**Hand-over after the customer visit: twin-robot arc welding cell with two turnover positioners**

The buyer is the purchasing office of a state construction group. It buys by open tender for its regional scaffold yards, where hand welders can't keep up. With follow-on tenders, plan for 100 cells a year. The bid is judged on price among machines that meet every point, so this is a middle-priced product.

**Work**
- Scaffold U-head jacks: a 38 mm rod, 480 mm long, welded all round to a U plate 180 mm wide and 120 mm long, in 6 mm steel. Four to a load.
- Later work up to 2.7 m long. Each station turns 300 kg, with its centre up to 150 mm off the turning axis.
- Half a turn within 3 s. One man loads one station while both arms weld at the other.
- Each wrist carries 6 kg, centred up to 100 mm ahead of its flange.
- From piece to piece, the wire meets the seam within ±0.5 mm.

**Site**
- Floor bay 5.0 x 3.3 m, turning work included. Turning axis 800 to 1,000 mm up.
- It arrives in one piece through a gate 3.0 m wide and 2.0 m high. The crane lifts 3,000 kg.
- Spatter and dust, 0 to 40 °C, two shifts for ten years: about 1.2 million half turns a station.

**Must fit**
- Their welding sources: 350 A at 60% duty for each arc, both arcs on one station.
- Torches to ISO 9409-1-63-4-M6; wire spools to EN ISO 544 with a 52 mm bore.
- Controllers, fence, arc screens and extraction come under other lots.

**Upkeep**
- Yard fitters must change a positioner motor, or one on an arm's first three axes, without lifting off frame or arm.
- One stop button, in two channels, stops everything.

**Our side**
We build welding machinery. We can't grind gear teeth, and our laser table is far shorter than this cell.

The designer's answer:

## What a jack and a 300 kg load ask for

The seam runs round the rod, so the torch needs both sides of the work. Each fixture plate therefore has a 110 x 110 mm window in front of the seam, and the frame turns over. The rod's end lies 399 mm from the turning axis and sweeps a radius of 402 mm.

The load's offset costs 300 x 9.81 x 0.15 = 441 N m. The frame hangs below the axis and adds about 125 N m.

## Two stations in a 3.3 m bay

| Question | Chosen | Alternative | Why it loses |
|---|---|---|---|
| Changing stations | Fixed stations, arms between them | Both stations on a turntable | 2.7 m work, a column 0.3 m long and 0.42 m deep at each end, and axes 0.8 m apart need a circle of 2 x √(1.65² + 0.61²) = 3.5 m |
| Holding the frame | Driven head and free tail | Head only | The same rails would sag 10 mm at the free end, against 1.1 mm in the middle |
| Torch cable | Through forearm and wrist | Looped outside | The loop would sweep over clamps that stand 262 mm above their plates |

The turning axes lie 2,130 mm apart and 900 mm up. The arms stand 1,300 mm apart on pedestals whose tops are 650 mm above the floor. The farthest jack seam is √(421² + 1,146²) = 1,221 mm from its arm's J1 axis, and the end of 2.7 m work is 1,274 mm away. Links of 155, 615 and √(190² + 642²) mm take the wrist centre to 1,440 mm.

The deck is laid in six main plates of 1,060 x 1,330 mm to suit the laser. Ribs between the cross beams carry their seam, which also runs under both pedestals.

The cell is lifted by four eyes of 19 mm plate, welded flat to the side rails 1,535 mm to each side of the middle. Heads and panel draw the centre of gravity only about 30 mm toward them. Slings from a single hook would press on the frames, so a 3 t spreader beam 2.7 m long, not in the model yet, goes with the cell. It lies across the cell and hangs from the hook by two slings of 2 m, one at each end, which keep the hook √(2.0² - 1.35²) = 1.5 m above it. The cell's centre of gravity lies an estimated 0.3 m above the eyes, so under a beam with a single eye close above its middle the cell could tip over. Two slings of 3 m hang from each end of the beam and pass about 70 mm outside the frames, which are level and empty for the lift. Each eye is rated at 1,500 kg, so that two can carry the cell. With the sling's lean, the worse of an eye's two upright seams then takes 17 kN, or 17,000 / (105 x 5) = 32 MPa.

## Turning the frame

A 9.55 N m motor through 153:1 gives about 1,170 N m at 80% efficiency. The reducer is rated at 1,000 N m and load and frame need at most about 570 to hold. The 430 left can start 430 / (1.36 / 0.3) = 95 kg m² in the ramp, frame included; 300 kg at 0.5 m from the axis takes 75 of it. At 2,000 rpm the frame turns at 78°/s, so half a turn takes 2.3 s plus about 0.3 s of ramp.

Each rail is an 80 x 4 mm tube with an 80 x 12 mm tapped strip welded on top. With the strip, 300 kg spread evenly over the frame bends it 1.1 mm; the tubes alone would bend 2.2 mm. With the load 150 mm to one side, the nearer rail takes nearly all of it and sags about 2.1 mm. The tail's bearing floats in its housing, since 3 m of steel grows 0.7 mm in 20 °C.

The shelf under each frame end is bevelled from both sides and welded through. At an estimated 445 N m, the seam sees 6 x 445,000 / (204 x 18²) = 40 MPa, reversed at each turnover.

Head and tail are shimmed onto one axis before foot and pad are reamed together for dowels.

Each arc returns 350 x √0.6 = 271 A. Two sprung brass shoes on a copper ring at the tail take one arc each, and their 95 mm² cables carry 2.9 A/mm². Fixtures and strips stay bare and oiled, and the bolted contact faces are masked from paint.

## Six axes, each against its load

The loads use estimated link masses. Motor torque is taken at the joint, at 65 to 80% efficiency.

| Axis | Load, N m | Motor gives, N m | Reducer rated, N m |
|---|---|---|---|
| J1 | about 920 for 0.2 s, to bring 60 kg m² to 175°/s | 375 steady, 1,100 peak | 490 |
| J2 | 450, arm stretched level | 770 | 600 |
| J3 | 120 | 206 | 245 |
| J4 | 25, wrist bent | 79 | 76 |
| J5 | 6 x 9.81 x 0.225 + 2 = 15 | 22 | 25 |
| J6 | 3, load 50 mm off axis | 21 | 24 |

J1 to J3 use cycloidal reducers with their own main bearings. J4 to J6 use hollow strain wave reducers: the torch cable runs through those of J4 and J6, and J6's drive shaft through that of J5. Ten M12 screws on an 86 mm circle hold J2's carrier. At 71 kN each and 0.15 friction they hold about 4,600 N m, against a 1,500 N m peak.

J1's motor stands beside the cable way and drives a 22:66 gear pair. Without tooth grinding, each gear keeps 0.06 mm of backlash. Behind the 32.5:1 reducer, that is 0.12 / 66 / 32.5 x 1,440 = 0.08 mm at full reach.

## Cables that twist

The 25 mm trunk and 17 mm weld lead fill 40% of J1's 48 mm way. Over 850 mm of free length, ±165° is 194° a metre. At J4 the wrist leads have 630 mm for ±180°, or 286° a metre, so their harness unplugs by itself.

Three harnesses meet in a junction box on each elbow, at plug pairs that are all different. The pressed-in acetal cable guides would shrink loose in the cold, so beads or a lip hold them as well as their press fits.

## Pieces, at 200 arms a year

| Pieces | Material | Process and what it asks |
|---|---|---|
| Base, columns, frames | S235 | Sawn sections and cut plate, welded; reducer and bearing seats bored afterwards |
| Fixtures | S235, oiled | Cut plate, welded; ribs centre the U plate with 0.3 mm of play each side |
| Foot; turret | Cast iron; ductile iron | Sand cast: draft, cores, milled seats |
| Lower arm, elbow, forearm, wrist, cast covers | Aluminium A356 | Sand cast and milled; die-casting tools wouldn't pay |
| J1 gears | 16MnCr5 | Hobbed and case-hardened; bores and seats ground |
| Shafts, hubs, cable tubes | C45 | Turned |
| J4 flange, pulleys | 6061-T6 | Milled; turned and toothed |
| Tool flange | Stainless 303 | Turned |
| Return ring; shoes | Copper; brass | Turned |
| Cable guides | Acetal | Turned from rod |
| Guards, deck cover | DC01 | Laser cut, bent where needed |
| Spool cover | PC | Vacuum formed |

Bought: 14 servo motors with brakes and encoders, 14 reducers, bevel gears, belts, bearings, seals, torches, feeders, clamps, sockets and panel devices.

## Building it, and getting back in

1. Weld the base with its lifting eyes, the columns and the frames; bore and face the seats.
2. Shim and bolt the columns, and fit the drives and tail bearings.
3. Bring head and tail onto one axis, ream and dowel the feet, then bolt on frames and fixtures.
4. Build each arm from the turret outward, with forearm, wrist and torch made up on a bench.
5. Fit feeder and harnesses, and set the arm on its pedestal's dowels.

The input gears of J2, J3 and the positioners are slim enough to leave with their motors. J1's pinion lifts out the same way. A positioner's motor comes out through the column's 280 x 420 mm hatch.

## Check against the brief

- **Cost at 100 a year:** not costed; pieces and bought parts still have to be priced for the tender.
- **Four jacks to a load, 2.7 m work:** met; four fixtures on a 3.0 m frame. Torch angles at every seam are to be tested.
- **300 kg, 150 mm off axis:** met on drive torque, about 570 of 1,000 N m before the ramp.
- **Half turn in 3 s:** met by calculation, 2.6 s.
- **Loading while welding:** met in layout, but J1's ±165° lets the arms reach the man. Besides the site's fence and screens, it takes safety-rated limits that keep them out of his station and its frame still, to be asked of the controllers' lot.
- **6 kg at the wrist:** met for holding the load, tightest at J2 with 450 of 600 N m. J1 needs more than its rated torque for the 0.2 s of a full start, which is to be tested. Unless the reducer's maker allows 920 N m, the ramp must grow to 0.4 s, which takes 60 x 3.05 / 0.4 = 460 N m. The starts of J2 to J6 are still to be worked out.
- **Seam within ±0.5 mm:** not met on paper. The fixture allows ±0.3 mm and J1's gears 0.08 mm. Pedestal tilt is estimated at 0.2 mrad, or 0.3 mm at full reach. The tilt repeats from piece to piece, but a frame that warms by 20 °C moves the jack farthest from the head by 2,570 x 20 x 0.000012 = 0.62 mm. With the fixture and gears that is up to 1.0 mm, so the arms must find each seam by touching the work with the wire before they weld. This costs a few seconds a seam and is to be tested. It takes a sensing voltage on the wire, an input that sees it drop and a search move, all of which the buyer must ask of the controllers' lot.
- **Bay:** met, 4.30 x 2.93 m of 5.0 x 3.3 m with jacks turning.
- **Axis height:** met, 900 mm, within 800 to 1,000.
- **Gate:** met, 2.70 of 3.0 m wide over the lifting eyes and 1.55 of 2.0 m high with the arms folded.
- **Crane:** weight to be checked, about 2,650 kg estimated. That leaves 350 kg for spreader and slings, so cell and lifting gear must be weighed before the first lift, and the seams of the eyes checked for cracks.
- **1.2 million half turns:** to be tested; the shelf weld is estimated at 1.9 million.
- **Spatter, dust, 0 to 40 °C:** to be tested.
- **350 A at 60%, two arcs:** torches are bought for 350 A, sockets for 400 A; the torch's duty must be had from its maker, and heating is to be tested. The buyer must confirm that each of his sources gives 24 V at 3.4 A for the feeder and 0.25 A for the gas valve.
- **Torch flange and spools:** met; four M6 on a 63 mm circle, and a 50 mm hub for the 52 mm bore.
- **Motor changes:** not met, except at J1, whose upright axis carries no weight. The layout lets out every motor named, but the brake leaves with its motor, so the arm or frame must be propped first. For that, each frame, J2 and J3 must get bolt-on struts, adjustable because a dead motor can stop at any angle, and sized with margin over 570, 450 and 120 N m. Still to be worked out are the points they bolt to, clear of cables and covers, and the lengths that reach every angle.
- **Stop button:** met at the panel, with two channels; the cabinets must act on both.

Weak spots: near the ends of travel, the loops at J1 to J3 bend to 20 to 30 mm radius, where such cables want about 40. They are wear parts, like the J4 leads, but the miss stays open: clips and loops must be rearranged to keep 40 mm. Inside the forearm the wrist leads keep a fixed 12 mm bend, because a longer loop would hang in the torch cable's way. Either the cable's maker allows that bend, or the plugs have to move.

## Not yet safe to lift or to take a motor from

The model that follows doesn't yet have the struts for the frames, J2 and J3. They hold up its release, since a frame or arm could fall. So does the spreader beam, without which the cell can't be lifted safely. The search for the seam and the safety-rated limits have no shape to draw, but must be settled with the buyer before we bid.

design.py (build123d, millimetres) builds the pieces and their assembly, and ends with product, the parts list, where each made piece names the folder of its shop programs. Its other words: bodies: what moves as one, the first standing still; joins: how the copies of a body hold; joints: a tree, each at 0 in the pose drawn; loops: pins that close a linkage; couples: gears, screws, belts and cables; order: each copy with the way it comes from, and how far; show: about six seconds of the product at work; stands: false if it is held, hung or bolted down; mounted: what a wall, door or bench holds; carries: the load of its use; yearly: how many are made in a year; spec: the ratings, loads, sizes and flows of such a product; drives: what moves each axis; tools: tool points with their payload; harnesses: wires and cables with their ends, holds and runs, cut to length. Part 1 of 6:

FILE: design.py
"""Arc welding cell: two hollow-wrist six-axis arms between two turnover positioners on one base."""

import math
from functools import cache
from typing import NamedTuple

from build123d import *


X, Y, Z = Vector(1, 0, 0), Vector(0, 1, 0), Vector(0, 0, 1)
CUT = Mode.SUBTRACT
PITCH = {3: 0.5, 4: 0.7, 5: 0.8, 6: 1, 8: 1.25, 10: 1.5, 12: 1.75, 16: 2}
CLEARANCE = {3: 3.4, 4: 4.5, 5: 5.5, 6: 6.6, 8: 9, 10: 11, 12: 13.5, 16: 18}
HEAD = {3: 5.5, 4: 7, 5: 8.5, 6: 10, 8: 13, 10: 16, 12: 18, 16: 24}
SOCKET = {3: 2.5, 4: 3, 5: 4, 6: 5, 8: 6, 10: 8, 12: 10, 16: 14}


def seat(origin, z, x=None):
    """A place whose z points along z."""
    return Plane(origin, x_dir=x or (Y if abs(Vector(z).X) > 0.9 else X), z_dir=z).location


def polar(radius, angle):
    return radius * math.cos(math.radians(angle)), radius * math.sin(math.radians(angle))


def ring(circle, count, start=0):
    return [polar(circle / 2, start + 360 * k / count) for k in range(count)]


def grid(xs, ys):
    return [(x, y) for x in xs for y in ys]


class Screws(NamedTuple):
    """A set of screws. Their heads bear on z = 0 of place, and they pass through grip before their thread begins."""
    place: Location
    spots: list
    d: int
    length: int
    grip: float
    kind: str = "Screw"

    def on(self, frame):
        return self._replace(place=frame * self.place)

    @property
    def depth(self):
        return math.ceil(self.length - self.grip + 3.5 * PITCH[self.d])

    @property
    def counterbore(self):
        """Its diameter and its floor, which a captive washer lowers."""
        return (WASHER[self.d][0] + 0.5, -WASHER[self.d][1]) if self.kind == "Washer screw" else (HEAD[self.d] + 1.5, 0)


class Dowels(NamedTuple):
    """Dowel pins that stand half on each side of z = 0 of place."""
    place: Location
    spots: list
    d: int
    length: int

    def on(self, frame):
        return self._replace(place=frame * self.place)

    @property
    def depth(self):
        return self.length / 2 + 2


class Shaft(NamedTuple):
    """A seat with a parallel key, DIN 6885."""
    shaft: int
    key: int


class Tube(NamedTuple):
    """A cable tube along z, with a ground land for a seal or bush at its start and a ground press seat at its end. Both ends may be bored for liners, whose beads share a groove in the middle."""
    d: int
    bore: int
    start: int
    land: float
    land_end: int
    seat: int
    shoulder: int
    end: int
    liner_seat: int = 0


class Guide(NamedTuple):
    """An acetal cable guide: its bore opens with the radius mouth in a collar of diameter d."""
    bore: int
    mouth: int
    d: int
    collar: int


class Motor(NamedTuple):
    """A flanged servo motor: flange face at z = 0, shaft along +z."""
    flange: int
    pilot: int
    circle: int
    screw: int
    lug: int
    shaft: int
    shaft_length: int
    key: int
    body: int
    cap: int
    cap_length: int

    def screws(self, length):
        return Screws(seat((0, 0, -self.lug), -Z), ring(self.circle, 4, 45), self.screw, length, self.lug)


class Reducer(NamedTuple):
    """A reducer with its own output bearing: output face at z = 0, body along -z, case flange from front to back."""
    d: int
    pilot: int
    output: int
    length: int
    front: int
    back: int
    bore: int
    case_spots: list
    case_screw: int
    output_spots: list
    output_screw: int
    sink: int = 0

    def case_screws(self, length, over=0):
        return Screws(Pos(0, 0, over - self.front - self.sink), self.case_spots, self.case_screw, length, self.back - self.front - self.sink + over)

    def output_screws(self, length, grip):
        return Screws(Pos(0, 0, grip), self.output_spots, self.output_screw, length, grip)


class Clip(NamedTuple):
    """A cushioned P-clip on z = 0 of place: the cable runs along x, the tab points along y."""
    d: int
    place: Location
    length: int = 10

    @property
    def screw(self):
        return Screws(self.place * Pos(0, 0, CLIP_BAND), [(0, self.d / 2 + 9)], 5, self.length, CLIP_BAND, "Button screw")


def pulley_radius(teeth):
    """Outside radius of an HTD 5M pulley."""
    return teeth * BELT_PITCH / math.tau - 0.57


def belt_centres(length, a, b):
    free = length - (a + b) * BELT_PITCH / 2
    return (free + math.sqrt(free**2 - 2 * ((a - b) * BELT_PITCH / math.pi) ** 2)) / 4


# Stock plate
T1, T2, T3, T5, T6, T8, T10, T13, T16, T19 = 0.91, 1.9, 3.04, 4.76, 6.35, 7.94, 9.53, 12.7, 15.88, 19.05
DRAFT, FIT, PRESS, TIGHT, LEAD_IN, CLIP_BAND = 1.2, 0.04, 0.006, 0.04, 0.5, 2
WIDE_WASHER, END_WASHER, EARTH_WASHER = (6.6, 22, 2), (5.3, 15, 1.2), (6.4, 11, 0.7)
WASHER = {8: (15, 1.6), 10: (20, 2), 12: (24, 2.5), 16: (30, 3)}
J1_FACE_RING, FACE_RING, J3_FACE_RING, J6_FACE_RING = 95, 50, 40, 51  # bores of the face O-rings
FACE_GROOVES = dict.fromkeys((J1_FACE_RING, FACE_RING, J3_FACE_RING), (3.175, 1.95, 2.5)) | {J6_FACE_RING: (2.381, 1.15, 1.5)}  # width, depth and cord
ACETAL_TIGHT, LINER_SEAT_L = 0.08, 16
BEAD, BEAD_LAND = 0.8, 0.5  # acetal shrinks free of its seat in the cold, so a bead snaps behind an edge
LINER_BEAD_L, LINER_GROOVE_W, LINER_FLARE = 4, 10, (5, 25)  # the bore flares under the bead, which lets the wall give
PORT_D, PORT_THREAD = 8, 11  # M8 x 1 grease ports

# Base
BASE_HALF_X, BASE_HALF_Y = 2030, 1330
CHANNEL_H, CHANNEL_W, CHANNEL_T = 120, 55, 7
BEAM_X = (530, 770, 1590, 2000)
ANCHOR_D, ANCHORS = 18, [(31, s * (BASE_HALF_X + 70)) for s in (-1, 1)]  # the base is levelled, grouted and pulled down by M16 floor anchors
LIFT_X, LIFT_HOLE = 1535, (22, 170)  # of the four lifting eyes; the hole's diameter and height suit a 3.25 t shackle
DECK_Z, DECK_PLATE_X = CHANNEL_H + T8, 1060
PAD_X, PAD_Y = 440, 530
STATION_Y, AXIS_Z = 1065, 900
ROBOT_X, ROBOT_Z = 650, 650
PEDESTAL_W, PEDESTAL_WALL, PEDESTAL_R, PEDESTAL_FOOT, PEDESTAL_TOP = 250, 8, 16, (500, 550), 370
PEDESTAL_TOP_T = 23  # faced, tapped and reamed in the welded pedestal
PEDESTAL_H = ROBOT_Z - PEDESTAL_TOP_T - DECK_Z - T13

# Columns: origin on the turning axis in the face plate's outer face, x toward the frame
COLUMN_X, COLUMN_W, COLUMN_D = 1645, 300, 420
COLUMN_TOP, COLUMN_SHOULDER, COLUMN_CROWN, COLUMN_BEND = 200, 135, 110, 8
COLUMN_FLOOR = CHANNEL_H + T19 + T1 + T16 - AXIS_Z
FACE_T = 15  # of the face plate under its seat, which is faced and bored after welding
COLUMN_FOOT, COLUMN_SOLE = (360, 520), Pos(-COLUMN_W / 2, 0, COLUMN_FLOOR)
# The pads are welded on blank. Head and tail are stood on the welded base, the bolt holes are spotted through their feet, and the columns are shimmed
# and bolted onto one axis. Only then are the dowel holes drilled and reamed, through foot and pad together
COLUMN_BOLTS = Screws(COLUMN_SOLE * Pos(0, 0, WASHER[16][1]), grid((-152, 0, 152), (-238, 238)), 16, 35, T16 + T1 + WASHER[16][1], "Washer screw")
COLUMN_DOWELS = Dowels(COLUMN_SOLE * Pos(0, 0, -T16), [(76, 244), (-76, -244)], 10, 30)
SHIM = (50, 44)
HATCH, HATCH_Z = (280, 420), -90
COLUMN_BACK = seat((-COLUMN_W, 0, 0), -X, -Y)
HATCH_SCREWS = Screws(COLUMN_BACK * Pos(0, HATCH_Z, T2), grid((-152, 152), (-222, 222)), 5, 8, T2, "Button screw")
COLUMN_SOCKETS = [COLUMN_BACK * Pos(x, -420) for x in (-70, 0, 70)]
SOCKET_THREAD = 25
COLUMN_EARTH = Screws(seat((-FACE_T - EARTH_WASHER[2], 100, -260), -X), [(0, 0)], 6, 12, EARTH_WASHER[2])
EARTH_HOLES = COLUMN_EARTH._replace(spots=[(0, 0), (-200, 0)])  # the second takes the earth of the site

# Motors: standard 130, 110, 80 and 60 mm servo flanges
M130 = Motor(130, 110, 145, 8, 13, 22, 55, 8, 160, 84, 40)
M110 = Motor(110, 95, 130, 8, 12, 19, 55, 6, 118, 84, 28)
M80 = Motor(80, 70, 90, 6, 8, 19, 35, 6, 125, 76, 35)
M60L = Motor(60, 50, 70, 4, 7, 14, 30, 5, 128, 56, 24)
M60 = Motor(60, 50, 70, 4, 7, 14, 30, 5, 76, 56, 20)
MOTOR_PILOT_H = 3
M110_SHOULDER = (25, 6)  # on its shaft: diameter, and height over the flange
DRAW_BOLTS = {motor: Screws(Pos(0, 0, motor.shaft_length + length - 2 * d), [(0, 0)], d, length, length - 2 * d)
              for motor, d, length in ((M130, 8, 80), (M80, 6, 60))}  # hold the input gears on their keys

RV50 = Reducer(222, 182, 168, 68, 28, 50, 73, ring(204, 8, 22.5), 10, ring(130, 6), 12)
J2_SCREW_R, J2_RING_ANGLE = 80, 75
RV60 = Reducer(176, 144, 128, 66, 22, 46, 26, [polar(J2_SCREW_R, J2_RING_ANGLE + 12 * k) for k in range(-10, 11) if k % 2 == 0 or abs(k) > 6], 8, ring(86, 10), 12)
RV25 = Reducer(133, 112, 98, 58, 20, 40, 20, ring(123, 12, 15), 5, ring(66, 6), 10)
RV100 = Reducer(205, 164, 146, 70, 24, 46, 26, ring(184, 16, 11.25), 10, ring(110, 6), 12, 11)
HD32 = Reducer(156, 118, 108, 48, 6, 38, 68, ring(140, 8, 22.5), 5, ring(90, 8), 6, 6)
HD25 = Reducer(98, 84, 74, 38, 12, 26, 52, ring(91, 12, 15), 3, ring(64, 8, 22.5), 4)
HD20 = Reducer(102, 84, 72, 38, 12, 26, 28, ring(94, 24, 7.5), 3, [polar(30, 60 + 48 * k) for k in range(6)], 4)
SPIGOT, ORING_CORD = 3, 2

# Positioner head and tail, in the column's frame
HUB_D, HUB_T, BRACKET_PILOT = 190, 19, 40
HEAD_UNIT = seat((RV100.back, 0, 0), X)
BRACKET_X = RV100.back + HUB_T
HEAD_CASE_SCREWS = RV100.case_screws(25).on(HEAD_UNIT)
BRACKET_SINK = 11
HEAD_SCREWS = RV100.output_screws(45, HUB_T + T19 - BRACKET_SINK).on(HEAD_UNIT)
TAIL_SCREWS = HEAD_SCREWS._replace(length=25, grip=T19 - BRACKET_SINK)
ADAPTER = seat((-FACE_T, 0, 0), -X)
ADAPTER_D, ADAPTER_BODY, ADAPTER_FLANGE, ADAPTER_L = 206, 166, 12, 72
ADAPTER_SCREWS = Screws(ADAPTER * Pos(0, 0, ADAPTER_FLANGE), ring(186, 4), 8, 25, ADAPTER_FLANGE)
ADAPTER_PORTS = [(Rot(0, 0, turn) * seat((ADAPTER_BODY / 2 - 1, 0, 18), X), 62) for turn in (60, 240)]
HEAD_MOTOR = seat((-FACE_T - ADAPTER_L, 0, 0), X, -Z)
ALONG_X = seat((0, 0, 0), X)
TAIL_FLANGE, TAIL_SPIGOT, TAIL_BEARING = 170, 110, (50, 90, 28)  # sealed 22210
TAIL_HOUSING_SCREWS = Screws(ALONG_X * Pos(0, 0, 22), ring(146, 6), 10, 35, 22)
TAIL_BEARING_X, TAIL_END_X, SLIP_D, SLIP_END_X = 5, -40, 80, -58
SLIP_SCREW = Screws(seat((SLIP_END_X - WASHER[12][1], 0, 0), -X), [(0, 0)], 12, 40, TAIL_END_X - SLIP_END_X + WASHER[12][1], "Washer screw")
SHOE_X, SHOE_D, SHOE_L, SHOE_SPRING = -40, 25, 58, (20, 2, 30)
SHOES, SHOE_RISE = [Rot(turn, 0, 0) for turn in (90, -90)], 2.5  # one for each arc
HOLDER = (-60, -FACE_T, -35, 35, -138, -76)
HOLDER_SCREWS = Screws(seat((HOLDER[0] - WIDE_WASHER[2], 0, -108), -X), [(-23, 0), (23, 0)], 6, 60, HOLDER[1] - HOLDER[0] + WIDE_WASHER[2])
SHOE_SCREW = Screws(seat((SHOE_X - SHOE_D / 2 + 2, 0, -58), -X), [(0, 0)], 8, 12, 0)

# Frame: origin in the middle of the turning axis
FRAME_L, FRAME_W, FRAME_TOP = 3000, 400, -40
TUBE, TUBE_WALL, TUBE_R, STRIP_T, TIE = 80, 4, 6, 12, 50
FRAME_BOTTOM = FRAME_TOP - STRIP_T - TUBE
HOLE_PITCH, RAIL_Y = 102, (FRAME_W - TUBE) / 2
RAIL_HOLES = [((k + 0.5) * HOLE_PITCH, 0) for k in range(-15, 15)]
BRACKET_R, SHELF_W, SHELF_T, LUG_W, LUG_T, CAP_T, END_STRIP_W = 102, 140, 18, 56, T16, T10, 90
SHELF_BEVEL, SHELF_FILLET = 8, 3  # the shelf is welded through its whole thickness, from both sides, with a fillet on top
# In the column's frame. Two rows of bolts clamp each end to its shelf, and take the moment that reverses at each turnover.
FRAME_X, END_TUBE_L = COLUMN_X - FRAME_L / 2, FRAME_W - 2 * TUBE
END_TUBE = Pos(FRAME_X + CAP_T + TUBE / 2, 0, FRAME_BOTTOM + TUBE / 2) * Rot(0, 0, 90)
LUG_BOLTS = Screws(Pos(FRAME_X - LUG_W / 2, 0, FRAME_BOTTOM + LUG_T + WASHER[16][1]), [(0, -178), (0, 178)], 16, 65, WASHER[16][1] + LUG_T + SHELF_T)
SHELF_SCREWS = Screws(END_TUBE * seat((0, 0, -TUBE / 2 - SHELF_T - WASHER[12][1]), -Z), [(-92, 0), (92, 0)], 12, 40, WASHER[12][1] + SHELF_T + TUBE_WALL, "Washer screw")
NUT_BAR = (65, 12)

# Fixture: origin in the middle of its plate's top, +y toward the arms
FIXTURE_X = [k * HOLE_PITCH for k in (-10.5, -5.5, 5.5, 10.5)]
FIXTURE, FIXTURE_SLOT = (305, 380), (50, 13)
FIXTURE_BOLTS = Screws(Pos(0, 0, WASHER[12][1]), grid((-HOLE_PITCH, HOLE_PITCH), (-RAIL_Y, RAIL_Y)), 12, 25, T10 + WASHER[12][1], "Washer bolt")
WALL_Y, WALL_W, WALL_H, RIB_D = -100, 162, 120, 48
JACK_W, JACK_T, JACK_ROD, JACK_L, JACK_PLAY = 180, 6, 38, 480, 0.3
JACK_Y = WALL_Y + T13 + JACK_T
RIB_X = JACK_W / 2 - JACK_T - JACK_PLAY - T13 / 2  # the ribs centre the U plate by its legs
REST_Y, TORCH_WINDOW = (60, 180), (-55, 55, -75, 35)  # the rod's weight falls between its vees; the seam's underside is welded through the window
RISER, SMALL_RISER = (60, 76, 60), (65, 40, 30)
CLAMP_REACH, CLAMP_TURN, CLAMP_PAD_Y = 90, 40, 72
CLAMP = Pos(0, CLAMP_PAD_Y, RISER[2]) * Rot(0, 0, CLAMP_TURN) * Pos(CLAMP_REACH, 0)
SMALL_REACH, SMALL_TURN, SMALL_PAD_X, SMALL_PAD_R = 88, 17, 72, 8  # to the middle of the ball tip, which bears on the U plate
SMALL_CLAMPS = [Pos(s * SMALL_PAD_X, JACK_Y + SMALL_PAD_R, SMALL_RISER[2]) * Rot(0, 0, 90 - s * SMALL_TURN) * Pos(SMALL_REACH, 0) for s in (-1, 1)]
CLAMP_SCREWS = Screws(Pos(0, 0, 4), grid((-16, 16), (-25, 25)), 6, 12, 4)
SMALL_CLAMP_SCREWS = Screws(Pos(0, 0, 3), grid((-22, 22), (-14, 14)), 5, 10, 3, "Button screw")
# Pins of the toggle clamps in x and z. Shut, each knee lies just past dead centre and its lever on a stop.
ARM_PIN, LEVER_PIN, LINK_PIN, KNEE_PIN, CLAMP_GRIP_Z, CLAMP_SWING = (13, 52), (-14, 16), (-14, 88), (-13.3, 52), 116, 50
CLAMP_PLIES, SMALL_PLIES, PLY_PLAY = (5, 9, 13), (3, 6.5), 0.1  # outer faces of arm, base and lever; of link and lever
PLUNGER_PIN, SMALL_LEVER_PIN, SMALL_KNEE_PIN, SMALL_GRIP_Z, SMALL_SWING = (-13, 19), (24, 19), (9, 18.3), 52, 60

# Operator panel: origin in the middle of its underside
PANEL = (435, 325, 99)
PANEL_AT = Pos(-162, 90, COLUMN_TOP)
PANEL_SCREWS = Screws(Pos(12, -90, T2), grid((-90, 90), (-45, 75)), 5, 8, T2, "Button screw")
PANEL_WAY, PANEL_WAY_D = (12, -35), 30
FACE_Z = PANEL[2] + T6 + T2
FACE_SCREWS = Screws(Pos(0, 0, FACE_Z), grid((-198, 0, 198), (-143, 143)), 5, 8, T2, "Button screw")
SCREEN, SCREEN_AT = (205, 150), (62, -32)
BUTTONS = [(-165 + 55 * k, 105) for k in range(7)]
SELECTORS = [(-160, 15), (-90, 15)]
COUNTER, COUNTER_DEPTH, COUNTERS = (72, 36), 28, [(-122, -58), (-122, -112)]  # batch and total
LAMP_D, LAMP_AT = 12, (-134, 48)
BUTTON_HOLE = 22.5  # IEC 60947-5-1
POST_H, STANDOFF, BOARD_T, BOARD_EDGE = 10, (4.2, 12), 1.6, 5
PANEL_BOARD, PANEL_BOARD_AT = (120, 70), Pos(-125, -20)

# Arm: x ahead, y to its left
SHOULDER_X, SHOULDER_Z, LOWER_ARM, ELBOW_Z, FOREARM, FLANGE_X = 155, 450, 615, 190, 642, 125
POSE, UNFOLDED = (0, -79.5, 79.5, 0, 126, 0), (0, 0, -20)  # J3 to J6 have their whole range once the arm is unfolded
# The controller keeps the ranges and keeps the links apart; buffers back the folded ends of J2 and J3.
RANGES = ((-165, 165), (-85, 135), (-170, 83), (-180, 180), (-130, 130), (-360, 360))

# Foot
FOOT_W, FOOT_R, FOOT_H, FOOT_LUG, FOOT_BOX_X, FOOT_BOX_W, FOOT_BOX_H = 360, 175, 155, 28, -284, 184, 129
FOOT_BOLTS = Screws(Pos(0, 0, FOOT_LUG), grid((-150, 150), (-150, 150)), 16, 50, FOOT_LUG)
JACKING_HOLES = Screws(Pos(0, 0, FOOT_LUG + 2), grid((-130, 130), (-150, 150)), 10, 0, 0)
FOOT_DOWELS = Dowels(Pos(0, 0, 0), [(160, 112), (-160, -112)], 12, 30)
RATING_PLATE, RATING_PLATE_AT = (76, 44), Pos(-236, -FOOT_BOX_W / 2, -3) * Rot(90 - DRAFT, 0, 0) * Pos(0, 96)
J1_Z, FOOT_BORE, FOOT_FLOOR = 160, 68, 8
FOOT_ROOF, FOOT_BAR = (25, 15), (-150, -120, 36, 45)  # the roof at hub and wall; the bar for clips and earth in x and z
J1_UNIT = seat((0, 0, J1_Z), -Z)
J1_CASE_SCREWS, J1_OUTPUT_SCREWS = RV50.case_screws(40).on(J1_UNIT), RV50.output_screws(40, 22).on(J1_UNIT)
# The turret's lug meets the ring on the foot three degrees past each end of J1
J1_STOP_R, J1_STOP_RING, J1_LUG_W = 140, (23, 34, 15), 24  # the ring is stretched over the screw's head
J1_STOP_SCREW = Screws(Pos(-J1_STOP_R, 0, FOOT_H - 3), [(0, 0)], 16, 25, 0)
SOCKET_PLATE = seat((FOOT_BOX_X - T6, 0, 66), -X, -Y)
SOCKET_PLATE_SCREWS = Screws(SOCKET_PLATE, grid((-79, 79), (-44, 44)), 5, 16, T6, "Button screw")
BASE_SOCKETS = [SOCKET_PLATE * Pos(x, 2) for x in (-50, 50)]
BASE_SOCKET_SCREWS = Screws(Pos(0, 0, 4), grid((-16, 16), (-41.5, 41.5)), 4, 10, 4)  # size 10B bulkhead housing
WELD_INLET, GAS_INLET = SOCKET_PLATE * Pos(0, -26), SOCKET_PLATE * Pos(0, 14)
FOOT_EARTH = Screws(seat((-135, 64, FOOT_BAR[2] - EARTH_WASHER[2]), -Z), [(0, 0)], 6, 8, EARTH_WASHER[2], "Button screw")
BATTERY_HATCH, BATTERY_WAY, BATTERY_HATCH_AT = (94, 174), (64, 120), Pos(-236, 0, FOOT_BOX_H)
BATTERY_HATCH_SCREWS = Screws(BATTERY_HATCH_AT * Pos(0, 0, T6), grid((-26, 26), (-72, 72)), 5, 16, T6, "Button screw")
BATTERY_BOARD, BATTERY_BOARD_AT, CELL_Y = (84, 56), BATTERY_HATCH_AT * seat((0, 0, 0), -Z, Y), (-18, 0)  # it lifts out with the hatch

# Turret
RIM_R, DRUM_R, TURRET_Z, DECK, TURRET_FLAT, EAR_R, EAR_Y = 185, 168, 158, 292, -135, 90, (-15, 60)
DECK_EDGE, SPOOL_PAD_Y = 57, 170
# The wall sweeps from the rim up into the ear. Rows: z, back, front, arm's side, motor's side
TURRET_ROWS = [(168, -175, 171, -175, 175), (200, -DRUM_R, DRUM_R, -DRUM_R, DRUM_R), (245, -DRUM_R, 172, -DRUM_R, DRUM_R), (286, -167, 184, -166, 167),
               (312, -125, 196, -130, 148), (336, -65, 206, -68, 110), (365, 0, 219, -24, 72), (402, 70, 232, -4, 42)]
TURRET_ROOM_ROWS = [(162, -161, 161, -161, 161), (200, -161, 161, -161, 161), (245, -161, 164, -161, 161), (278, -160, 173, -158, 159),
                    (304, -118, 184, -123, 141), (328, -58, 194, -62, 103), (354, 4, 204, -20, 67)]
EAR_TOP, EAR_FRONT, EAR_BACK, EAR_FACET = SHOULDER_Z + EAR_R, SHOULDER_X + EAR_R + 2, SHOULDER_X - EAR_R, 52
EAR = [(EAR_BACK, TURRET_Z + 8), (177, TURRET_Z + 8), (183, 255, 160), (EAR_FRONT, 392, 70), (EAR_FRONT, EAR_TOP - EAR_FACET, 50), (EAR_FRONT - EAR_FACET, EAR_TOP, 16),
       (EAR_BACK + EAR_FACET, EAR_TOP, 16), (EAR_BACK, EAR_TOP - EAR_FACET, 50)]
# Ribs on both flanks, in x and z: one sweeps along the deck's edge up to the ear, one stands on the rim.
TURRET_RIB_H = 9
TURRET_RIBS = [[(0, 256), (120, 268, 150), (226, 352), (226, 374), (112, 286, 150), (0, 274)], [(134, TURRET_Z + 14), (147, TURRET_Z + 14), (152, 301), (139, 294)]]
# A flute in the core hollows each upright rib from behind: its radius and angle, and its profile from the rim's underside
RIB_FLUTE_AT, RIB_FLUTE = (158, 34), [(0, 4), (22, 4), (14, 42), (14, 80), (4, 92), (0, 92)]
MARK_TOP = EAR_TOP + 9
MARK_LUG = [(SHOULDER_X - 15, EAR_TOP - 5), (SHOULDER_X + 15, EAR_TOP - 5), (SHOULDER_X + 6, MARK_TOP, 3), (SHOULDER_X - 6, MARK_TOP, 3)]  # takes the mastering gauge
TOOLING_HOLES = Screws(Pos(0, 0, TURRET_Z + 20), [polar(177, a) for a in (-130, -62, 110, 165)], 5, 0, 20)
# Both gears are case-hardened, with ground seats. The flanks keep the backlash that the quench needs, as the shop has no gear grinder
J1_MODULE, J1_PINION, J1_WHEEL, J1_FACE, J1_BACKLASH = 2, 22, 66, 14, 0.06
J1_MOTOR = seat((0, J1_MODULE * (J1_PINION + J1_WHEEL) / 2, DECK), -Z, -X)
J1_WHEEL_Z, J1_WHEEL_PILOT = J1_Z + RV50.length + 10, 78
J1_WHEEL_SCREWS = Screws(Pos(0, 0, J1_WHEEL_Z + J1_FACE), ring(90, 4), 5, 20, J1_FACE)
SEAL_J1, SEAL_TUBE, SEAL_LARGE, SEAL_SMALL = (50, 65, 7), (62, 80, 8), (38, 52, 7), (30, 42, 7)
J1_TUBE, J1_LINER = Tube(63, 57, 126, SEAL_TUBE[0], 164, 61, DECK - 18, DECK, 58), Guide(48, 7, 64, 5)  # trunk and weld lead fill two fifths of the bore
J1_LINER_SLIP, J1_LINER_L = J1_TUBE.bore - 0.5, (J1_TUBE.end - J1_TUBE.start - 1) / 2
# The pinion slides onto its key, H7/h6, with sealant in the keyway. It stands proud of the shaft's end, so the screw clamps it to the shoulder
PINION_END, PINION_WASHER = M110.shaft_length + 0.5, (6.6, 25, 3)
PINION_SCREW = Screws(Pos(0, 0, PINION_END + PINION_WASHER[2]), [(0, 0)], 6, 12, PINION_END + PINION_WASHER[2] - M110.shaft_length, "Button screw")
PINION_WAY = (53, 63)
J2_UNIT = seat((SHOULDER_X, EAR_Y[0] + SPIGOT, SHOULDER_Z), Y)
J2_WEB = 33
J2_OUTPUT_SCREWS = RV60.output_screws(50, J2_WEB).on(J2_UNIT)  # class 12.9 at 128 N m, which hold 4600 N m
J2_MOTOR = seat((SHOULDER_X, EAR_Y[1], SHOULDER_Z), -Y, -Z)
STOP_AT, STOP_Y = Pos(-5, -116, DECK + 40), -100  # its buffer meets the lower arm two degrees past the end of the range
STOP_HORN = [(-52, DECK - 12), (104, DECK - 12), (100, DECK + 16, 6), (58, DECK + 16, 40), (24, STOP_AT.position.Z - 1, 20), (-40, STOP_AT.position.Z - 1, 8)]
DECK_GUTTER = (-54, -72)  # beside the horn, the deck stays as cast from this corner on
BUFFER = (25, 15)
EYEBOLT = Pos(-72, -116, DECK)
J1_NIPPLE, J1_PORTS = Pos(25, -55, DECK), [(Pos(-30, -58, DECK), 22)]
SPACER, SPACER_BORE = (12, 29), 7
GUARD_Y = TURRET_FLAT - SPACER[1] - T3
TURRET_GUARD_SCREWS = Screws(seat((0, GUARD_Y, 0), -Y), [(-80, 200), (60, 203), (5, 276)], 6, 40, SPACER[1] + T3, "Button screw")
SPOOL = seat((-148, SPOOL_PAD_Y + T8, 364), Y)
SPOOL_ARM_ANGLE, SPOOL_ARM, SPOOL_ARM_W = 149, 244, 84
SPOOL_ARM_AT = Pos(SPOOL.position - Y * T8) * Rot(0, -SPOOL_ARM_ANGLE, 0)
WIRE_GUIDE = SPOOL_ARM_AT * ALONG_X * Pos(76, 0, SPOOL_ARM)
SPOOL_SCREWS = Screws(seat((-18, SPOOL_PAD_Y + T8, 222), Y), [(0, -22), (0, 22)], 8, 20, T8)
SPOOL_COVER, SPOOL_COVER_WALL = (326, 122, 2.5), 2
WIRE_GAP, WIRE_GAP_Z, SPOOL_COVER_AT = 240, 14, SPOOL * Rot(0, 0, -SPOOL_ARM_ANGLE)  # the wall is open toward the guide
SPINDLE_SCREWS = Screws(SPOOL * seat((0, 0, -T8), -Z), ring(50, 3), 6, 20, T8 + SPOOL_COVER[2])
SPOOL_HUB_D, SPOOL_HUB_L, SPOOL_NUT_L, HUB_CAP_SEAT, SPOOL_PIN_R = 50, 146, 21, 30, 44.5

# Lower arm: origin on J2, z toward J3. Rows: z, back, front, outer side, inner side, corner radius, height of the outer and the inner edge ribs
ARM_PARTING, HUB_R, HUB_CORNER, ELBOW_HUB_R, ARM_PAD_Y = -106, 91, 56, 68, -167
EDGE_RIB = (13, 19)  # width at crest and root
ARM_ROWS = [(-24, -66, 52, -110, -99, 2, 3, 2), (20, -72, 44, -114, -98, 3, 17, 3), (70, -104, 32, -134, -96, 4, 24, 5), (135, -112, 22, -162, -94, 5, 22, 9),
            (200, -112, 20, -165, -94, 5, 21, 9), (440, -112, 16, -165, -94, 5, 21, 9), (500, -112, 20, -160, -94, 5, 21, 9), (560, -96, 42, -136, -94, 4, 17, 7),
            (612, -60, 56, -116, -96, 3, 5, 3)]
ARM_ROOM_ROWS = [(104, -98, 16, -140, -103, 8), (150, -104, 13, -155, -102, 8), (200, -104, 12, -157, -102, 8), (440, -104, 8, -157, -102, 8),
                 (500, -103, 11, -151, -102, 8), (546, -90, 22, -133, -103, 8)]
ARM_BOSS, ARM_STOP_PAD = (-68, -4, 436, 506, 14), (84, 170, 31)  # the raised pad on the inner side; the pad on the front edge, in z and up to x
ARM_BOSS_Y, BOSS_WALL = -83, 6  # the raised pad is cored out from behind
J2_CASE = seat((0, EAR_Y[0] + SPIGOT, 0), Y)
# Class 10.9 at 28 N m, through the case into threads that open in the hub's face: 3300 N m by friction. A dowel backs them in a crash
J2_THREAD = 26
J2_DOWEL = Dowels(J2_CASE * seat((0, 0, -RV60.back), -Z), [polar(J2_SCREW_R, -87)], 8, 24)
J2_LUG, J2_LUG_ANGLE = (22, 20, 3), 50
HUB_Y, ELBOW_HUB_Y, J3_Y = -116, -128, -65
J2_CASE_SCREWS = RV60.case_screws(80).on(J2_CASE)._replace(grip=J2_CASE.position.Y - RV60.front - HUB_Y - J2_THREAD)
J3_OUTPUT = seat((0, J3_Y, LOWER_ARM), -Y)
J3_WEB, J3_WELL = 20, 88
J3_OUTPUT_SCREWS = RV25.output_screws(35, J3_WEB + WASHER[10][1]).on(J3_OUTPUT)._replace(kind="Washer screw")
ARM_CAP = seat((0, ELBOW_HUB_Y + 4, LOWER_ARM), -Y)
ARM_CAP_D = 112
ARM_CAP_SCREWS = Screws(ARM_CAP * Pos(0, 0, T3), ring(100, 3, 90), 4, 10, T3)
ARM_MID, ARM_GUARD_X, ARM_GUARD_Z = -46, (-97, 9), (120, 484)
ARM_GUARD_Y = ARM_PAD_Y - SPACER[1] - T3
ARM_GUARD_SCREWS = Screws(seat((ARM_MID, ARM_GUARD_Y, 0), -Y), grid((-30, 30), (190, 420)), 6, 40, SPACER[1] + T3, "Button screw")
ARM_EARTH = Screws(seat((ARM_MID + 28, ARM_PAD_Y - EARTH_WASHER[2], 314), -Y), [(0, 0)], 6, 8, EARTH_WASHER[2], "Button screw")
ARM_WINDOWS, ARM_WINDOW = (250, 378), (44, 80)
ARM_PLUGS, PLUG_D, PLUG_SINK = [seat((-36, -93, z), Y) for z in (241, 405)], 20, 4
J2_NIPPLE = seat((0, HUB_Y, -20), -Y)
J2_PORTS = [(seat((0, -88, -HUB_R - 3), -Z), 28)]

# Elbow: origin on J3
J3_UNIT = seat((0, J3_Y, 0), -Y)
J3_CASE_SCREWS = RV25.case_screws(30).on(J3_UNIT)
ELBOW_R, ELBOW_FACE_Y, SHELF_Z, SHELF_X = 70, 32, 72, -103
J3_MOTOR = seat((0, ELBOW_FACE_Y, 0), -Y)
J3_PORTS = [(seat((0, 3, 1 - ELBOW_R), -Z), 53), (seat((1 - ELBOW_R, -6, 0), -X), 20)]
BARREL = seat((0, 0, ELBOW_Z), X)
BARREL_R, CASE_R, LOBE_R, CASE_X, COVER_X, J4_X = 80, 84, 48, 65, 27, 236
BOX_X, BOX_Z, BOX_Y = (100, 196), (92, 274), -168
LID = seat((sum(BOX_X) / 2, BOX_Y - T6, sum(BOX_Z) / 2), -Y)
LID_SCREWS = Screws(LID, grid((-36, 36), (-79, 79)), 4, 16, T6)
BOX_BAR = (-87, 164, 196)  # the face for the clips in y, and its ends in z
BOX_WAYS = [seat((130, -60, BOX_Z[0] + 4), -Z), seat((BOX_X[0] + 4, -71, 118), -X)]
NECK_WAY, BUSH_SEAT = [seat((104, y, 32), way) for y, way in ((-18, -Y), (24, Y))], 30
J3_BUFFER = seat((166, -106, 17), -Z)  # meets the lower arm two degrees past the end of the range
BELT_PITCH, BELT_W, BELT_T, PULLEY_W, PULLEY_FLANGE = 5, 9, 1.7, 13, 1.8
GROOVE_H, GROOVE_R, TOOTH_TIP_R = 2.2, 1.6, 0.48  # the curved groove of HTD 5M
MOTOR_TEETH, J4_TEETH, J6_TEETH, J4_BELT, J5_BELT, J6_BELT = 28, 50, 36, 440, 680, 830
KEY, KEY_L, KEY_DEPTH = 4, 10, 2.5  # of the driven pulleys, DIN 6885 A
J4_CENTRES, J4_ANGLE = belt_centres(J4_BELT, MOTOR_TEETH, J4_TEETH), -50
LOBE = polar(J4_CENTRES, J4_ANGLE)
J4_MOTOR = BARREL * seat((*LOBE, CASE_X), -Z, (-LOBE[0], -LOBE[1], 0))
J4_PLATE_SCREWS = Screws(Pos(0, 0, T5), [(46, -12), (46, 12)], 5, 16, T5)
J4_UNIT = BARREL * Pos(0, 0, J4_X)
J4_CASE_SCREWS = HD32.case_screws(35).on(J4_UNIT)
J4_SHAFT_X, J4_SHAFT_BORE, J4_PILOT, J4_BEARING = J4_X - HD32.length - 10, 57, 63, (65, 85, 10)  # 6813
J4_SHAFT_D, J4_SHAFT_FLANGE, J4_SHAFT_WAY = 70, 88, 78
J4_SHAFT_CORE = J4_SHAFT_WAY - 8
J4_SHAFT_SCREWS = Screws(seat((0, 0, J4_SHAFT_X - 5), -Z), ring(79, 4), 4, 10, 5)
PULLEY_Z = 16  # from the motor's flange
J4_SEAT, J4_PULLEY, J4_KEY_ANGLE = Shaft(J4_BEARING[0], KEY), Pos(0, 0, CASE_X - PULLEY_Z - PULLEY_W), J4_ANGLE - 90
J4_BUSH, J4_BUSH_X, J4_BUSH_PLAY = (54, 60, 9), COVER_X - 2, 0.4  # steadies the free end of the cable tube
J4_BUSH_NECK, J4_BUSH_RECESS = 5.7, 64  # its bead lies in a recess inside the belt cover
J4_BUSH_RECESS_X = J4_BUSH_X + J4_BUSH_NECK - 0.2
J4_REAR_GUIDE = Guide(48, 8, 68, 10)  # the wrist's leads can pass right round the torch cable
BELT_COVER_SCREWS = Screws(BARREL * seat((0, 0, CASE_X - 30), -Z), [polar(73, -J4_ANGLE + a) for a in (58, 135, 225, 302)], 4, 40, 30)
BELT_COVER_DOWELS = Dowels(BARREL * seat((0, 0, CASE_X), -Z), ring(148, 2, 90 - J4_ANGLE), 6, 16)  # centre the bush on J4
# The cover takes one dowel in a reamed hole, and the other in a slot that points at the first
BELT_COVER_HOLE, DOWEL_SLOT_L = BELT_COVER_DOWELS._replace(spots=BELT_COVER_DOWELS.spots[:1]), 8
BELT_COVER_SLOT = BELT_COVER_DOWELS.place * Pos(*BELT_COVER_DOWELS.spots[1]) * Rot(0, 0, 90 - J4_ANGLE)
# The wire runs straight along J4: inlet, both nips, the guide between them, torch socket and liner.
FEEDER_X, FEEDER_W, FEEDER_WALL, FEEDER_Y, ROLL_GROOVE, WIRE_WAY = -215, 160, 14, (-18, 52), 10, 2
FEEDER_SOLE, FEEDER_MOTOR = (FEEDER_X - FEEDER_W / 2 - 4, FEEDER_X + FEEDER_W / 2 + 4, -20, 90), seat((FEEDER_X - 6, FEEDER_Y[1] - 24, 178), Y)
BRUSH_CAPS = [FEEDER_MOTOR * Pos(x, 16, 80) for x in (-38, 38)]
INSULATOR_T, BUSH_FLANGE, BUSH_HOLE = 6, 2, 9  # the feeder is live: a plate and four shoulder bushes part it from the arm
TORCH_SOCKET, TORCH_SOCKET_L = BARREL * Pos(0, 0, FEEDER_X + FEEDER_W / 2), 55
TORCH_CONNECTOR, TORCH_CONNECTOR_L, TORCH_THREAD = TORCH_SOCKET * Pos(0, 0, TORCH_SOCKET_L), 44, (24, 10)
FEEDER_INLET = seat((FEEDER_X - FEEDER_W / 2, 0, ELBOW_Z), -X)
# The drive plate: origin on the wire, y up. The motor's pinion turns both drive rolls; a pressure roll idles above each.
ROLLS, ROLL_X, ROLL_D, ROLL_FACE = seat((FEEDER_X, ROLL_GROOVE, ELBOW_Z), -Y), 33, 38.6, 16
FEED_MODULE, FEED_TEETH, FEED_BACKLASH, FEED_GEAR_Z, FEED_AXLE = 1.5, 26, 0.1, (2.2, 6.6), 10
FEED_CENTRES = FEED_MODULE * FEED_TEETH
FEED_PINION = (0, -FEED_CENTRES / 2 - math.sqrt(FEED_CENTRES**2 - ROLL_X**2))
# Each pressure arm is held down by a sprung knob on a swing bolt, and lifts once that is swung out.
PRESSURE_PIN, PRESSURE_TOP, PRESSURE_LIFT, PRESSURE_ARM_Z = (7.5, 34), 44, 30, (ROLL_FACE + 0.2, 21)
KNOB_PIN, KNOB_BOLT, KNOB_SWING, FEEDER_CHEEK = (73, 20), 6, 35, 26
ROLL_SCREWS = Screws(Pos(0, 0, 2), [(-56, -68), (56, -68)], 5, 10, 2, "Button screw")
LUG_SCREW = Screws(TORCH_SOCKET * seat((0, 28, 26), Y), [(0, 0)], 8, 16, 0)
VALVE, VALVE_SCREWS = Pos(-57, 10, SHELF_Z + T6), Screws(Pos(0, 0, 2), [(-9, -17), (9, -17)], 4, 8, 2)
FEEDER_BRACKET_SCREWS = Screws(Pos(0, 3, SHELF_Z + T6), [(-88, 0), (-25, 0)], 8, 20, T6)

FEEDER_SCREWS = Screws(seat((FEEDER_X, sum(FEEDER_SOLE[2:]) / 2, SHELF_Z - BUSH_FLANGE), -Z), grid((-65, 65), (-38, 38)), 6, 25, BUSH_FLANGE + T6 + INSULATOR_T)

# Forearm: origin on J4 above J3. Rows of the hump: x, bottom, top, outer side, inner side, corner radius
J4_FLANGE_W, J4_FLANGE_T, ROOT_X, ROOT_T = 152, 14, 250, 14
J4_TUBE = Tube(55, 50, J4_BUSH_X, J4_BUSH[0] - J4_BUSH_PLAY, 37, 53, J4_X, ROOT_X + SPIGOT)
J4_OUTPUT = seat((J4_X, 0, 0), X)
J4_OUTPUT_SCREWS = HD32.output_screws(16, 7).on(J4_OUTPUT)
ROOT_CORNERS = [(-62, -62), (62, -62), (62, 62), (-62, 62)]  # the last lies under the arm: it takes the dowel, and two screws in the bowl stand for it
ROOT_SCREWS = Screws(seat((ROOT_X + ROOT_T, 0, 0), X), [*ROOT_CORNERS[:3], polar(41, 112.5), polar(41, 157.5)], 8, 25, ROOT_T)
ROOT_DOWEL = Dowels(seat((ROOT_X, 0, 0), X), ROOT_CORNERS[3:], 6, 16)
ROOT_PILOT, ROOT_LIP, ROOT_LIP_X = 62, 60, ROOT_X + ROOT_T - 3  # the cable guide is shut in between the lip and the J4 flange
J4_FRONT_GUIDE = J4_REAR_GUIDE._replace(mouth=5, d=ROOT_LIP - 0.4, collar=5)
FOREARM_PARTING, FOREARM_IN, FOREARM_OUT, COVER_Y, TIP_R, BOWL_R = -70, -54, -100, -138, 62, 66
HUMP_ROWS = [(266, 52, 110, -92, 38, 16), (296, 55, 140, -92, 50, 20), (360, 55, 140, -92, 50, 20), (424, 55, 140, -92, 49, 20),
             (446, 58, 136, -92, 18, 20), (466, 60, 128, -92, -32, 17), (505, 62, 108, -92, -57, 10)]
HUMP_Z, MOTOR_ROOM = 98, (289, 424, 65, 131, 36)
NOSE_ROOM, NOSE_ROOM_Z = [(404, -12), (443, -12), (437, 14, 40), (422, 34), (404, 34)], (70, 124)  # in x and y: the core follows the hump's nose
J5_CENTRES, J6_CENTRES = belt_centres(J5_BELT, MOTOR_TEETH, MOTOR_TEETH), belt_centres(J6_BELT, MOTOR_TEETH, J6_TEETH)
J5_MOTOR = seat((FOREARM - math.sqrt(J5_CENTRES**2 - HUMP_Z**2), FOREARM_OUT + 15, HUMP_Z), -Y, -Z)
J6_MOTOR = seat((FOREARM - math.sqrt(J6_CENTRES**2 - HUMP_Z**2), FOREARM_OUT, HUMP_Z), -Y, -Z)
WRIST_PLATE_SCREWS = Screws(Pos(0, 0, T5), [(53, -14), (53, 14)], 5, 16, T5)
HUMP_COVER, HUMP_COVER_Z, GROMMET = (320, 426, 6, 38), 53, (13, 18, 23)
HUMP_COVER_SCREWS = Screws(seat((0, 20, HUMP_COVER_Z - T2), -Z), [(327, 0), (419, 0)], 4, 8, T2)
GROMMET_AT = seat((399, 21, HUMP_COVER_Z), -Z)
FOREARM_PLUGS = [seat((329, 48, 94), Y), seat((564, FOREARM_IN - PLUG_SINK, 8), Y)]  # the second is sunk, as the wrist's yoke sweeps over it
J5_Y = -52
J5_UNIT = seat((FOREARM, J5_Y, 0), Y)
J5_RING_SINK = 3.3
J5_CASE_SCREWS = Screws(seat((FOREARM, FOREARM_IN - J5_RING_SINK, 0), Y), HD20.case_spots, 3, 16, HD20.front + FOREARM_IN - J5_Y - J5_RING_SINK)
FOREARM_COVER_SCREWS = Screws(seat((0, FOREARM_OUT - 22, 0), -Y), [(277, 34), (276, 104), (440, 17), (444, 131), (560, -27), (572, 83)], 4, 30, 22)

# Wrist: origin where J4, J5 and J6 meet, x along the torch
WRIST_R, WRIST_BACK, WRIST_FRONT, WRIST_BORE, YOKE_R, YOKE_Y, YOKE_LIP, J6_X = 56, 22, 106, 76, 42, -40, 80, 111
J5_OUTPUT, J5_SINK = seat((0, J5_Y, 0), Y), 4.5
J5_OUTPUT_SCREWS = HD20.output_screws(16, YOKE_Y - J5_Y - J5_SINK).on(J5_OUTPUT)
J6_UNIT = seat((J6_X, 0, 0), X)
J6_WELL = HD25.d + 1  # the reducer lies sunk in the barrel
YOKE_ROOT, PINION_BAY, PINION_BAY_X = 54, (YOKE_Y, -16, -29, 29, 5), 33  # the bevel pinion reaches into the barrel
J6_CASE_SCREWS = HD25.case_screws(20).on(J6_UNIT)
J6_OUTPUT_SCREWS = HD25.output_screws(16, 9).on(J6_UNIT)
J6_DOWEL = Dowels(J6_UNIT, [(0, 32)], 4, 10)
TOOL_D, TOOL_CIRCLE, TOOL_BORE, TORCH_DISC = 80, 63, 40, 8  # ISO 9409-1-63-4-M6
TORCH_SCREWS = Screws(seat((FLANGE_X + TORCH_DISC, 0, 0), X), ring(TOOL_CIRCLE, 4, 45), 6, 16, TORCH_DISC)
TORCH_DOWEL = Dowels(seat((FLANGE_X, 0, 0), X), [(TOOL_CIRCLE / 2, 0)], 6, 12)
J6_TUBE, SEAL_J6 = Tube(44, TOOL_BORE, 14, 43, 24, 43, J6_X - 1, J6_X + 8), (43, 53, 4)  # the torch cable's way through the wrist
J6_TUBE_WAY, SEAL_J6_SHAFT = 44, (15, 24, 4)
WAVE_L, J5_WAVE_BORE, J6_WAVE_BORE = 62, 19.5, 46
J6_LIP = 50  # bore of the output's lip: an anvil tube passes it and backs the wave generator while the bevel wheel is pressed on
# J6: belt 28:36, bevels 36:48 and reducer 30:1. At 600 degrees a second the motor turns 5140 rpm and the pinion 4000.
BEVEL_MODULE, BEVEL_PINION, BEVEL_WHEEL, BEVEL_FACE = 1.5, 36, 48, 8
J6_SHAFT_D, J6_SHAFT_END, J6_FLAT, J6_BEARING = 12, 33, 5, (12, 21, 5)  # 6801
J6_SHOULDERS, J6_SHAFT_BODY, J6_LAND_L = (J6_BEARING[2] - YOKE_Y, WAVE_L - J5_Y - J6_BEARING[2]), 16, 9
BEVEL_NOSE, WHEEL_SEAT, WHEEL_FLAT, J6_HUB = 32.5, 13, 25, (15, 2)
J5_SEAT, J6_SEAT, WRIST_KEY_ANGLE = Shaft(30, KEY), Shaft(J6_SHAFT_D, KEY), 106
J5_PULLEY, J6_PULLEY = Pos(0, 0, -WAVE_L), seat((0, 0, PULLEY_Z + PULLEY_W - FOREARM_OUT), -Z)
BEVEL_SCREW = Screws(seat((0, 0, BEVEL_NOSE - END_WASHER[2]), -Z), [(0, 0)], 5, 8, J6_SHAFT_END - BEVEL_NOSE + END_WASHER[2], "Button screw")
# The bevels run in semi-fluid grease. Lip seals close the case at the cable tube and the pinion's shaft, O-rings at the reducer's pilot and under the tool flange.
# The gear cover goes on with flange sealant; the tube's press seat and the screws inside the case take thread sealant
GEAR_COVER_X, GEAR_COVER_Y, GEAR_COVER_R, WHEEL_ROOM_X, PINION_ROOM_Y, PINION_ROOM_R = 10, -22, 50, 20, -28, 32
J6_GUIDE, J6_GUIDE_L, J6_GUIDE_AT = Guide(35, 7, 72, 5), 24, seat((GEAR_COVER_X, 0, 0), X)
J6_GUIDE_SCREWS = Screws(seat((0, 0, -2), -Z), ring(62, 3), 3, 6, 2)
GEAR_COVER_SCREWS = Screws(seat((WRIST_BACK - 6, 0, 0), -X), [polar(43, a) for a in (-90, 0, 90)], 3, 12, 6)
GEAR_SIDE_SCREWS = Screws(seat((0, YOKE_Y + 13, 0), Y), [polar(37, a) for a in (-120, 120)], 3, 20, 13)
WRIST_PORTS = [(Rot(turn, 0, 0) * seat((50, WRIST_R - 1, 0), Y), 14) for turn in (-110, 110)]
CONNECTOR_X, HOLDER_X, SENSOR_X, TORCH_BODY_X = 141, 212, 236, 260
NECK_X, NECK_R, NECK_ANGLE, NOZZLE_L = 345, 130, 40, 75

# Mastering: a two-pin gauge drops into a pair of these holes when its axis stands at 0, or J2 at -40. The frames are set by level
GAUGE_D, GAUGE_DEPTH = 4, 4
GAUGE_HOLES = {
    "Foot": [seat((FOOT_R - 3, 0, 140), X)],
    "Turret": [seat((RIM_R, 0, TURRET_Z + 6), X), seat((SHOULDER_X, 8, MARK_TOP - 0.2), Z)],
    "Lower arm": [Rot(0, -J2_LUG_ANGLE, 0) * seat((HUB_R + 4, -62, 0), Y), seat((0, -72, LOWER_ARM - ELBOW_HUB_R + 1), -Z)],
    "Elbow": [seat((0, -16, 0.5 - ELBOW_R), -Z), BARREL * seat((BARREL_R, 0, 176), X)],
    "J4 flange": [seat((J4_FLANGE_W / 2, 0, J4_FLANGE_T / 2), X)],
    "Forearm": [seat((FOREARM, -64, -TIP_R), -Z)],
    "Wrist": [seat((0, (YOKE_Y + J5_Y) / 2, -YOKE_R), -Z), seat((78, J5_Y, 0), -Y)],
    "Tool flange": [seat((-TOOL_D / 2, 0, 6), -X)],
}

# Holds of the harnesses, by the piece that carries them
TRUNK_D, MAIN_D, LEAD_D, RETURN_D, BRANCH_D, WRIST_D = 25, 21, 17, 15, 15, 13
FOOT_CLIPS = {"foot": Clip(TRUNK_D, seat((-135, 18, FOOT_BAR[2]), -Z, -X)), "foot lead": Clip(LEAD_D, seat((-135, -16, FOOT_BAR[2]), -Z, X))}
DECK_COVER = (-56, -100, 96)  # its front edge and its sides
DECK_COVER_SCREWS = Screws(Pos(0, 0, DECK + T2), [polar(148, a) for a in (146, 180, 214)], 5, 8, T2, "Button screw")
BRIDGE = Pos(0, 0, T2) * Rot(0, 0, 25)  # clear of the torch when the arm folds
BRIDGE_SCREWS = Screws(Pos(-104, 31, DECK + T6), [(-10, 0), (10, 0)], 6, 16, T6 + T2)
BRIDGE_CLIPS = {"bridge": Clip(TRUNK_D, seat((-96, -T6, 346), -Y, -X), 8), "bridge lead": Clip(LEAD_D, seat((-112, 0, 346), Y, X), 8)}
TURRET_CLIPS = {"deck": Clip(BRANCH_D, seat((-92, 122, DECK), Z, (-0.8, -0.6, 0))), "side": Clip(MAIN_D, seat((-50, TURRET_FLAT, 240), -Y, X)),
                "shoulder": Clip(MAIN_D, seat((68, TURRET_FLAT, 258), -Y, (0.7, 0, 0.7)))}
TURRET_GUARD_CLIPS = {"guard rear": Clip(LEAD_D, seat((-95, GUARD_Y, 222), -Y, X), 8), "guard front": Clip(LEAD_D, seat((88, GUARD_Y, 246), -Y, (0.7, 0, 0.7)), 8)}
ARM_CLIPS = {name: Clip(MAIN_D, seat((ARM_MID, ARM_PAD_Y, z), -Y, Z)) for name, z in (("arm low", 155), ("arm high", 455))}
ARM_GUARD_CLIPS = {name: Clip(LEAD_D, seat((ARM_MID - 6, ARM_GUARD_Y, z), -Y, -Z), 8) for name, z in (("plate low", 160), ("plate high", 450))}
LID_CLIPS = {"lid low": Clip(LEAD_D, seat((146, BOX_Y - T6, 122), -Y, (-0.6, 0, -0.8)), 8), "lid high": Clip(LEAD_D, seat((142, BOX_Y - T6, 226), -Y, (0.7, 0, -0.7)), 8)}
SHELF_CLIPS = {"shelf": Clip(LEAD_D, seat((-35, -42, SHELF_Z + T6), Z, -X), 8)}
BOX_CLIPS = {"elbow leads": Clip(WRIST_D, seat((124, BOX_BAR[0], 174), -Y, -Z)), "wrist leads": Clip(LEAD_D, seat((171, BOX_BAR[0], 174), -Y, Z))}
HUMP_CLIPS = {"hump": Clip(WRIST_D, seat((360, -8, 58), -Z, X), 8)}
RETURN_CLIPS = [Clip(RETURN_D, seat((-FACE_T, y, -220), -X, -Z), 12) for y in (58, -58)]
BOX_GLAND, PANEL_GLAND = seat((137, -142, BOX_Z[0] + 4), -Z), Pos(*PANEL_WAY)
LARGE_GLAND, SMALL_GLAND, GLAND_SEAT = (32, MAIN_D), (16, 7), 44


# ---------------------------------------------------------------- Sketches and features


def outline(corners):
    """A face through corners (x, y), or (x, y, radius) where one is rounded."""
    points, turns = [Vector(c[0], c[1]) for c in corners], []
    for k, corner in enumerate(corners):
        here = points[k]
        if len(corner) < 3 or not corner[2]:
            turns.append((here,))
            continue
        a, b = (points[k - 1] - here).normalized(), (points[(k + 1) % len(points)] - here).normalized()
        half = math.acos(a.dot(b)) / 2
        leg = corner[2] / math.tan(half)
        turns.append((here + a * leg, here + (a + b).normalized() * corner[2] * (1 / math.sin(half) - 1), here + b * leg))
    return closed(turns)
